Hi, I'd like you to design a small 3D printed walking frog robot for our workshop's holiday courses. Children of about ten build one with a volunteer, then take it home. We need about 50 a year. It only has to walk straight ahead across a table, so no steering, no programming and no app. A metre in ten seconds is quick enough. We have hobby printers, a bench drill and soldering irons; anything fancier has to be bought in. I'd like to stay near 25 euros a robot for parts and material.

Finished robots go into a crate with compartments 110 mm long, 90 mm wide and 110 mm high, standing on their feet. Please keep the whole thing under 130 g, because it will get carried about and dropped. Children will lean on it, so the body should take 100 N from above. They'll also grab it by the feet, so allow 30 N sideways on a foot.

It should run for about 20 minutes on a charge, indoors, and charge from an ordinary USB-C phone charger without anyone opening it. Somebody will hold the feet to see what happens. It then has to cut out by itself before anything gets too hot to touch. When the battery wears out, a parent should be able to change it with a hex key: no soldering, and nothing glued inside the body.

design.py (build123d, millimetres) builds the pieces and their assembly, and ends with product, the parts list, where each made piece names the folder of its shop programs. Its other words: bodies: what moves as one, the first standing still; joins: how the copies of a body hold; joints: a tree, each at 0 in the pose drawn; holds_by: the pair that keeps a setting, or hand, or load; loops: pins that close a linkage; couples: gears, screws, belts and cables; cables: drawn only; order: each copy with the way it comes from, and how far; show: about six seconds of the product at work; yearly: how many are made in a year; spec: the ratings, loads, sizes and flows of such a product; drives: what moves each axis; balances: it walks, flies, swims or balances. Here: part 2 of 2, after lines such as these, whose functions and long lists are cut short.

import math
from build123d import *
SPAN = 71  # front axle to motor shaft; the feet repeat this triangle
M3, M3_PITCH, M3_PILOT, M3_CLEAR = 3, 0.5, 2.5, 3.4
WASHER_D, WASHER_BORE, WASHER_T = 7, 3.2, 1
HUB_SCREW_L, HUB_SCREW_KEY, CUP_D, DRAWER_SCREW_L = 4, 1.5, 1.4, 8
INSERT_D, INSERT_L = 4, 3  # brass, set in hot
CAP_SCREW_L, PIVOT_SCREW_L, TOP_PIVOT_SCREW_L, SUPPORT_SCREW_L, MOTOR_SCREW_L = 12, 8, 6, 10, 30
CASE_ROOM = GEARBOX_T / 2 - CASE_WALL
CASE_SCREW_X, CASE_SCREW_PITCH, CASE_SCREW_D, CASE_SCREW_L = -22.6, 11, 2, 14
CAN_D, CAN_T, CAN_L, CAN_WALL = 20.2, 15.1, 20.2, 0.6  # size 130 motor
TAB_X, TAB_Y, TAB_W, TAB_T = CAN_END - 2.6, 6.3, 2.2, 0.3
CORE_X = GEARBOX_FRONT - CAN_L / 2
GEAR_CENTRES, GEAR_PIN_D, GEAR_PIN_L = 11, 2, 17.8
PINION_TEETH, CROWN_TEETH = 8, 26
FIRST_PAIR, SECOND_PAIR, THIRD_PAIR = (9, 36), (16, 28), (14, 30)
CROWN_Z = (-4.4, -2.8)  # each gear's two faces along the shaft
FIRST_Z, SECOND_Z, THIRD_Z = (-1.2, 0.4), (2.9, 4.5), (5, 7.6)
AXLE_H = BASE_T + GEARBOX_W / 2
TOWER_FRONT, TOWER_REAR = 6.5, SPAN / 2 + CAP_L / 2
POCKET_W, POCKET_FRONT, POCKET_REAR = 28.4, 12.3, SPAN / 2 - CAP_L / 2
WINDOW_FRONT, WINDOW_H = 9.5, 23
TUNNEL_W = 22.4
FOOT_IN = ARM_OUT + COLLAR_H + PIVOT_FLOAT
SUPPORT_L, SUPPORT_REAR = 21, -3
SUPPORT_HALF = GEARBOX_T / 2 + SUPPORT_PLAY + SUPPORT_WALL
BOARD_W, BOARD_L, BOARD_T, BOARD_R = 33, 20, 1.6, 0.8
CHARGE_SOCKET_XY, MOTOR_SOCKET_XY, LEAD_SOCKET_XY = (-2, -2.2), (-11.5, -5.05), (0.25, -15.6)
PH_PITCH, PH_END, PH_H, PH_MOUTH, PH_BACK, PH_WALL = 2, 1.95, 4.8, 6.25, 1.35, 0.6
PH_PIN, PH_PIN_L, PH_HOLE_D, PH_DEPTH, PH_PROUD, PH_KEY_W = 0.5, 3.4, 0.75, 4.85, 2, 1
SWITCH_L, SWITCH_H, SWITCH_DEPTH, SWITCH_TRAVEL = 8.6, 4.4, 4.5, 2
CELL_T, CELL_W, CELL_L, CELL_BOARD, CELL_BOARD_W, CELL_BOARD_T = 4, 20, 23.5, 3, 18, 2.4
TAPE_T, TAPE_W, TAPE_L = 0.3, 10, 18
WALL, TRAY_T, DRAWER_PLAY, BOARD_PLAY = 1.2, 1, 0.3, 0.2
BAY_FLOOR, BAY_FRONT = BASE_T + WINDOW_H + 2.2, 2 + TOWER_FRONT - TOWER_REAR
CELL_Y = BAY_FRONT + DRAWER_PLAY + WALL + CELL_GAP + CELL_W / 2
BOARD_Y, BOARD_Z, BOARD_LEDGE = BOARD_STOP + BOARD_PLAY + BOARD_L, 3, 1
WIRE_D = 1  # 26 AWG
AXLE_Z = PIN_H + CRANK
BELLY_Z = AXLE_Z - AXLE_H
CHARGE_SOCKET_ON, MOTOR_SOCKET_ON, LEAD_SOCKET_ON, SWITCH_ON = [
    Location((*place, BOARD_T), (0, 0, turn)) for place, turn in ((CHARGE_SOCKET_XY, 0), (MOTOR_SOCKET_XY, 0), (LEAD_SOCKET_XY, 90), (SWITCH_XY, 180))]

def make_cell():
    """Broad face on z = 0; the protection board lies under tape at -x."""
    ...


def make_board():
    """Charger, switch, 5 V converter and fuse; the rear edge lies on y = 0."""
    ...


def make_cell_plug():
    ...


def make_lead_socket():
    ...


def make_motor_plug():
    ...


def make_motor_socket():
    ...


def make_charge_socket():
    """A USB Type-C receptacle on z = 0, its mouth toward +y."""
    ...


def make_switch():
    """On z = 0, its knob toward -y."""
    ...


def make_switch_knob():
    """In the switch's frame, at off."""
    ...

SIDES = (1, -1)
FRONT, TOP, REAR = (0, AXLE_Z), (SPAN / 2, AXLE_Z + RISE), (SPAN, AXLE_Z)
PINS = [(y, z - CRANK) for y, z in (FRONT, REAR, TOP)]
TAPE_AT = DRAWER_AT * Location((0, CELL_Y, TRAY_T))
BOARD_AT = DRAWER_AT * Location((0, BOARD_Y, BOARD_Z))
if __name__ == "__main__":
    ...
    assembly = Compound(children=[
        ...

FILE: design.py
        TAPE_AT * Location((0, 0, TAPE_T)) * make_cell(),  # Cell-1
        BOARD_AT * make_board(),  # Board-1
        BOARD_AT * LEAD_SOCKET_ON * make_lead_socket(),  # Lead socket-1
        BOARD_AT * LEAD_SOCKET_ON * make_cell_plug(),  # Cell plug-1
        BOARD_AT * MOTOR_SOCKET_ON * make_motor_socket(),  # Motor socket-1
        BOARD_AT * MOTOR_SOCKET_ON * make_motor_plug(),  # Motor plug-1
        BOARD_AT * CHARGE_SOCKET_ON * make_charge_socket(),  # Charge socket-1
        BOARD_AT * SWITCH_ON * make_switch(),  # Switch-1
        BOARD_AT * SWITCH_ON * make_switch_knob(),  # Switch knob-1
    ])


# ---------------------------------------------------------------- product

def printed(folder):
    return {"folder": folder, "material": "PETG", "finish": "#e98c42 plastic"}


def m3_screw(name, length, pitch=M3_PITCH):
    return {"bought": name, "material": "steel", "finish": "zinc steel",
            "threads": [{"male": True, "d": M3, "pitch": pitch, "from": [0, 0, 0], "to": [0, 0, -length]}]}


def forming_screw(length):
    """A plain M3 socket screw that forms its own thread in a printed pilot hole, whose grip locks it."""
    return m3_screw(f"knurled socket cap screw M3 x {length}, driven into a {M3_PILOT} pilot", length, -M3_PITCH)


def locking_screw(kind, length):
    """An M3 screw for a thread that turns with a crank."""
    return m3_screw(f"{kind} M3 x {length} with a nylon locking patch", length)


def connector(name, grams):
    return {"bought": name, "material": "nylon", "finish": "white plastic", "grams": grams}


def motor_part(material, finish, grams, **more):
    """One part of the gear motor, which is bought and fitted as a whole."""
    return {"bought": "TT gear motor, gearbox 1:48, 3-6 V, 200 rpm, 1 A stalled, shaft on both sides", "material": material, "finish": finish, "grams": grams, **more}


def copies(piece, *numbers):
    return [f"{piece}-{n}" for n in numbers]


def lead(colour, *points):
    """A lead through (x, y, z above the belly, direction)."""
    return {"d": WIRE_D, "finish": f"{colour} pvc", "through": [["body", [x, y, BELLY_Z + z], list(way)] for x, y, z, way in points]}


STALL_TORQUE = 0.064  # N m on 5 V; 0.078 N m and 200 rpm on 6 V
PEAK_TORQUE, FREE_SPEED = 0.055, 960  # N m and degrees a second behind the fuse's 1 ohm
CELL_NAME = "lithium polymer pouch cell 402025, 3.7 V, 150 mAh, 10 C, with a thermistor on its protection board, and three 30 mm leads"
SWITCH_NAME = "slide switch SPDT, 8.6 x 4.4, 2 mm travel, lever 4, right angle"
MOTOR_COPIES = ["Gearbox case-1", "Gearbox lid-1", *copies("Case screw", 1, 2), "Gear pin-1", "Crown gear-1", "Shaft gear-1", "Pin gear-1",
                "Output shaft-1", "Motor can-1", *copies("Motor magnet", 1, 2), "Motor end cap-1", *copies("Motor brush", 1, 2),
                "Motor rotor-1", *copies("Motor coil", 1, 2, 3), "Motor pinion-1", "Motor strap-1"]
LEFT, RIGHT, BACK, AHEAD, UP, DOWN = (1, 0, 0), (-1, 0, 0), (0, 1, 0), (0, -1, 0), (0, 0, 1), (0, 0, -1)

# Where the leads run, in the body's frame
PLUG_Z = BAY_FLOOR + BOARD_Z + BOARD_T + PH_H / 2
CELL_PLUG_X, CELL_PLUG_Y = LEAD_SOCKET_XY[0] - PH_MOUTH - PH_PROUD, TOWER_REAR + BOARD_Y + LEAD_SOCKET_XY[1]
MOTOR_PLUG_Y = TOWER_REAR + BOARD_Y + MOTOR_SOCKET_XY[1] + PH_MOUTH + PH_PROUD
CELL_LEAD_Y, CELL_LEAD_Z = TOWER_REAR + CELL_Y - CELL_BOARD_W / 2 + 1, BAY_FLOOR + TRAY_T + TAPE_T + (CELL_T + CELL_BOARD_T + WIRE_D) / 2
LOOP_Y = WINDOW_FRONT + 3  # the motor's leads go round its end from the tabs
TAB_FACE, TAB_EDGE = CAN_T / 2 + TAB_T + WIRE_D / 2, SPAN + TAB_X
TUNNEL_X, FLANK_X = WIRE_D - TUNNEL_W / 2, -SUPPORT_HALF - WIRE_D
BEND = 4.5


def cell_lead(colour, way):
    """From the protection board's front end, loose along its top, and up to the plug; way counts from the middle lead, rearward."""
    x = -CELL_L / 2 - way * WIRE_D
    return lead(colour, (x, CELL_LEAD_Y, CELL_LEAD_Z, BACK), (x - WIRE_D / 2, POCKET_REAR, CELL_LEAD_Z, BACK),
                (CELL_PLUG_X, CELL_PLUG_Y + way * PH_PITCH, PLUG_Z, LEFT))


def motor_lead(colour, side):
    """From the upper (1) or lower (-1) tab round the motor's end, out of the tunnel, under the motor screw's nut and up to the plug."""
    tab_z, flank_z, rise_y = AXLE_H + side * TAB_Y, AXLE_H + side * WIRE_D, MOTOR_PLUG_Y + BEND - side * WIRE_D
    plug_x = MOTOR_SOCKET_XY[0] + side * PH_PITCH / 2
    return lead(colour, (TAB_FACE, TAB_EDGE, tab_z, AHEAD), (TAB_FACE, LOOP_Y + 5.5, tab_z, AHEAD), (3, LOOP_Y, tab_z, RIGHT),
                (TUNNEL_X + 5.5, LOOP_Y, tab_z, RIGHT), (TUNNEL_X, LOOP_Y + 5.5, tab_z, BACK), (TUNNEL_X, TOWER_REAR - 2, tab_z, BACK),
                (FLANK_X, SPAN + SUPPORT_REAR - SUPPORT_L, (tab_z + flank_z) / 2, (0, 0.8, -side * 0.6)), (FLANK_X, rise_y - BEND - 1, flank_z, BACK),
                (FLANK_X, rise_y, flank_z + BEND + 1, UP), (FLANK_X, rise_y + 1, BAY_FLOOR, UP), (plug_x, MOTOR_PLUG_Y, PLUG_Z, AHEAD))


product = {
    "name": "3D printed walking frog robot",
    "yearly": 50,
    "pieces": {
        "Body": printed("body"),
        "Arm cap": printed("arm_cap"),
        "Arm": printed("arm"),
        "Motor arm": printed("motor_arm"),
        "Foot": printed("foot"),
        "Motor support": printed("motor_support"),
        "Drawer": printed("drawer"),
        "Board": {"folder": "board", "material": "FR4", "finish": "green plastic"},
        "Cap screw": forming_screw(CAP_SCREW_L),
        "Drawer screw": forming_screw(DRAWER_SCREW_L),
        "Pivot screw": locking_screw("knurled socket cap screw", PIVOT_SCREW_L),
        "Top pivot screw": locking_screw("wafer head socket screw", TOP_PIVOT_SCREW_L),
        "Hub insert": {"bought": f"INSERT M3x{INSERT_L}"},
        "Hub screw": locking_screw("cup point set screw", HUB_SCREW_L),
        "Head washer": {"bought": f"thick flat washer {WASHER_BORE} x {WASHER_D} x {WASHER_T}", "material": "steel", "finish": "zinc steel", "grams": 0.24},
        "Support screw": {"bought": f"ISO10642 M3x{SUPPORT_SCREW_L}", "finish": "zinc steel"},
        "Motor screw": {"bought": f"ISO4762 M3x{MOTOR_SCREW_L}", "finish": "zinc steel"},
        "Nut": {"bought": "ISO10511 M3"},
        "Gearbox case": motor_part("abs", "#d4e04a plastic", 3.6, threads=[
            {"male": False, "d": CASE_SCREW_D, "pitch": 0.4, "from": [CASE_SCREW_X, side * CASE_SCREW_PITCH / 2, 0], "to": [CASE_SCREW_X, side * CASE_SCREW_PITCH / 2, -CASE_ROOM]} for side in SIDES]),
        "Gearbox lid": motor_part("abs", "#d4e04a plastic", 3.3),
        "Case screw": motor_part("steel", "zinc steel", 0.4, threads=[{"male": True, "d": CASE_SCREW_D, "pitch": 0.4, "from": [0, 0, 0], "to": [0, 0, -CASE_SCREW_L]}]),
        "Gear pin": motor_part("steel", "steel", 0.45),
        "Crown gear": motor_part("pom", "white plastic", 0.45),
        "Shaft gear": motor_part("pom", "white plastic", 0.7),
        "Pin gear": motor_part("pom", "white plastic", 0.55),
        "Output shaft": motor_part("pom", "white plastic", 1.6),
        "Motor can": motor_part("zinc steel", "zinc steel", 6.6),
        "Motor magnet": motor_part("ferrite", "dark grey plastic", 2.3),
        "Motor end cap": motor_part("nylon", "black plastic", 0.9),
        "Motor brush": motor_part("copper", "copper", 0.1),
        "Motor rotor": motor_part("steel", "steel", 4.2),
        "Motor coil": motor_part("copper", "copper", 0.7),
        "Motor pinion": motor_part("pom", "white plastic", 0.1),
        "Motor strap": motor_part("pc", "clear", 0.4, flexible=True),
        "Cell": {"bought": CELL_NAME, "material": "foil pouch, lithium polymer", "finish": "silver foil", "grams": 4.2},
        "Cell tape": {"bought": f"double-sided foam tape {TAPE_L} x {TAPE_W} x {TAPE_T}", "material": "foam", "finish": "white plastic", "grams": 0.03},
        "Cell plug": connector("JST PH plug, 3 way, keyed, 2 A, crimped on the cell's leads", 0.15),
        "Lead socket": connector("JST PH side-entry socket, 3 way, keyed, 2 A", 0.25),
        "Motor plug": connector("JST PH plug, 2 way, keyed, 2 A, with two 100 mm leads of 26 AWG", 0.7),
        "Motor socket": connector("JST PH side-entry socket, 2 way, keyed, 2 A", 0.2),
        "Charge socket": {"bought": "USB Type-C receptacle, 6 pins, power only, 5 V 3 A, 20000 matings", "material": "stainless steel", "finish": "nickel", "grams": 0.5},
        "Switch": {"bought": SWITCH_NAME, "material": "zinc steel", "finish": "zinc steel", "grams": 0.37},
        "Switch knob": {"bought": SWITCH_NAME, "material": "pom", "finish": "black plastic", "grams": 0.04},
    },
    "bodies": {
        "body": ["Body-1"],
        "motor arms": ["Output shaft-1", *copies("Motor arm", 1, 2), *copies("Pivot screw", 3, 4), *copies("Head washer", 3, 4),
                       *copies("Hub insert", 1, 2), *copies("Hub screw", 1, 2)],
        "front arms": ["Arm-1", *copies("Pivot screw", 1, 2), *copies("Head washer", 1, 2)],
        "top arms": ["Arm-2", *copies("Top pivot screw", 1, 2)],
        "left foot": ["Foot-1"],
        "right foot": ["Foot-2"],
        "pin gear": ["Pin gear-1"],
        "shaft gear": ["Shaft gear-1"],
        "crown gear": ["Crown gear-1"],
        "rotor": ["Motor rotor-1", *copies("Motor coil", 1, 2, 3), "Motor pinion-1"],
        "switch knob": ["Switch knob-1"],
    },
    "joins": [
        *[[f"Hub insert-{n}", f"Motor arm-{n}", "press"] for n in (1, 2)],
        # the tape is self-adhesive, and peels off when the cell is changed
        ["Cell tape-1", "Drawer-1", "glue"],
        ["Cell-1", "Cell tape-1", "glue"],
        *[[f"{part}-1", "Board-1", "solder"] for part in ("Lead socket", "Motor socket", "Charge socket", "Switch")],
    ],
    "joints": [
        {"name": "crank", "type": "hinge", "on": "body", "moves": "motor arms", "at": [0, *REAR], "axis": LEFT},
        {"name": "front idler", "type": "hinge", "on": "body", "moves": "front arms", "at": [0, *FRONT], "axis": LEFT},
        {"name": "top idler", "type": "hinge", "on": "body", "moves": "top arms", "at": [0, *TOP], "axis": LEFT},
        {"name": "left ankle", "type": "hinge", "on": "motor arms", "moves": "left foot", "at": [FOOT_IN + 1, *PINS[1]], "axis": LEFT},
        {"name": "right ankle", "type": "hinge", "on": "motor arms", "moves": "right foot", "at": [-FOOT_IN - 1, *PINS[1]], "axis": LEFT},
        {"name": "pin gear", "type": "hinge", "on": "body", "moves": "pin gear", "at": [SECOND_Z[1], SPAN - GEAR_CENTRES, AXLE_Z], "axis": LEFT},
        {"name": "shaft gear", "type": "hinge", "on": "body", "moves": "shaft gear", "at": [FIRST_Z[1], *REAR], "axis": LEFT},
        {"name": "crown gear", "type": "hinge", "on": "body", "moves": "crown gear", "at": [CROWN_Z[1], SPAN - GEAR_CENTRES, AXLE_Z], "axis": LEFT},
        {"name": "rotor", "type": "hinge", "on": "body", "moves": "rotor", "at": [0, SPAN + CORE_X, AXLE_Z], "axis": BACK},
        {"name": "switch", "type": "slide", "on": "body", "moves": "switch knob", "at": list((BOARD_AT * SWITCH_ON).position), "axis": RIGHT,
         "range": [0, SWITCH_TRAVEL], "holds_by": ["Switch knob-1", "Switch-1"]},
    ],
    "loops": [{"between": [crank, foot_body], "at": [side * (FOOT_IN + 1), *pin], "axis": LEFT}
              for crank, pin in (("front arms", PINS[0]), ("top arms", PINS[2])) for foot_body, side in (("left foot", 1), ("right foot", -1))],
    "couples": [
        {"follows": "pin gear", "drive": "crank", "ratio": -THIRD_PAIR[1] / THIRD_PAIR[0], "between": ["Pin gear-1", "Output shaft-1"]},
        {"follows": "shaft gear", "drive": "pin gear", "ratio": -SECOND_PAIR[1] / SECOND_PAIR[0], "between": ["Shaft gear-1", "Pin gear-1"]},
        {"follows": "crown gear", "drive": "shaft gear", "ratio": -FIRST_PAIR[1] / FIRST_PAIR[0], "between": ["Crown gear-1", "Shaft gear-1"]},
        {"follows": "rotor", "drive": "crown gear", "ratio": -CROWN_TEETH / PINION_TEETH, "between": ["Motor pinion-1", "Crown gear-1"]},
    ],
    # One turn is one step of 66 mm. Lifting the body on level cranks takes 0.036 N m with friction; a whole turn 0.013 rms.
    "drives": [{"joint": "crank", "by": ["Motor can-1", "Motor rotor-1"], "rated": 0.02, "peak": PEAK_TORQUE, "speed": FREE_SPEED, "brake": False}],
    "balances": True,
    # Rail of 5 V, from the USB socket: the charger, which gives the cell 0.1 A and reads its thermistor through the third lead.
    # Rail of 3.7 V, from the cell, good for 1.5 A: plug, a 4 A transistor that the switch turns on, converter's input. It carries
    # 0.43 A walking and 1.1 to 1.3 A stalled. The switch is the stop: it cuts this rail.
    # Rail of 5 V, from the converter, good for 1 A: fuse, plug, the motor's two tabs, with no driver. The motor takes 0.3 A rms walking,
    # and 0.71 A stalled, whatever the cell's charge. The fuse holds 0.35 A and trips by 0.7 A; at 40 C, 0.31 and 0.62 A.
    # The cell's three leads and the motor's two, each ending in a keyed plug
    "cables": [
        cell_lead("red", 1),
        cell_lead("black", 0),
        cell_lead("white", -1),
        motor_lead("red", 1),
        motor_lead("black", -1),
    ],
    "order": [
        {"put": ["Body-1"]},
        *[{"group": f"crank {n}", "steps": [{"put": [f"Motor arm-{n}"]}, {"put": [f"Hub insert-{n}"], "from": way, "travel": 5}]} for n, way in ((1, BACK), (2, AHEAD))],
        # last in this group, the motor plug's two leads are soldered to the tabs, which stand in the open
        {"group": "drive", "steps": [
            {"put": MOTOR_COPIES},
            {"put": ["Motor support-1"], "from": AHEAD, "travel": 55},
            {"put": copies("Nut", 1, 2), "from": UP, "travel": 25},
            {"put": ["Motor screw-1"], "from": LEFT, "travel": 40},
            {"put": ["Nut-3"], "from": RIGHT, "travel": 10},
            {"put": ["@crank 1"], "from": LEFT, "travel": 12},
            {"put": ["@crank 2"], "from": RIGHT, "travel": 12},
            {"put": ["Hub screw-1"], "from": BACK, "travel": 6},
            {"put": ["Hub screw-2"], "from": AHEAD, "travel": 6}]},
        {"put": ["@drive"], "from": BACK, "travel": 65},
        {"put": copies("Support screw", 1, 2), "from": DOWN, "travel": 10},
        {"put": copies("Arm", 1, 2), "from": UP, "travel": 45},
        {"put": copies("Arm cap", 1, 2), "from": UP, "travel": 45},
        {"put": copies("Cap screw", 1, 2, 3, 4), "from": UP, "travel": 15},
        *[step for n, way in ((1, LEFT), (2, RIGHT)) for step in (
            {"put": [f"Foot-{n}"], "from": way, "travel": 10},
            {"put": copies("Head washer", n, n + 2), "from": way, "travel": 5},
            {"put": [*copies("Pivot screw", n, n + 2), f"Top pivot screw-{n}"], "from": way, "travel": 12})],
        {"group": "board", "steps": [
            {"put": ["Board-1"]},
            {"put": ["Charge socket-1", "Lead socket-1", "Motor socket-1"], "from": UP, "travel": 6},
            {"put": ["Switch-1", "Switch knob-1"], "from": UP, "travel": 6}]},
        {"group": "supply", "steps": [
            {"put": ["Drawer-1"]},
            {"put": ["@board"], "path": [[0, -16.5, 0], [0, 0, 15]]},
            {"put": ["Cell tape-1"], "from": UP, "travel": 10},
            {"put": ["Cell-1"], "from": UP, "travel": 10},
            {"put": ["Cell plug-1"], "path": [[-5.5, 0, 0], [0, -1, 0], [0, 0, 12]]}]},
        {"put": ["@supply"], "from": BACK, "travel": 45},
        {"put": ["Drawer screw-1"], "from": BACK, "travel": 12},
        {"put": ["Motor plug-1"], "from": BACK, "travel": 8},
    ],
    "show": [
        {"move": {"switch": SWITCH_TRAVEL}, "seconds": 0.5},
        {"move": {"crank": 1080}, "seconds": 5, "steady": True},
        {"move": {"switch": 0}, "seconds": 0.5},
    ],
    "spec": {"grams": 110, "volts": 3.7, "watts": 1.4, "run_hours": 0.35, "loads": [
        {"joint": "crank", "newton_metres": STALL_TORQUE},
        {"on": "Body-1", "newtons": 100},  # a hand leans on it
        {"on": "Foot-1", "newtons": 30, "way": RIGHT},  # it is picked up by its feet; the slim cranks bear about 35 N this way
    ]},
}
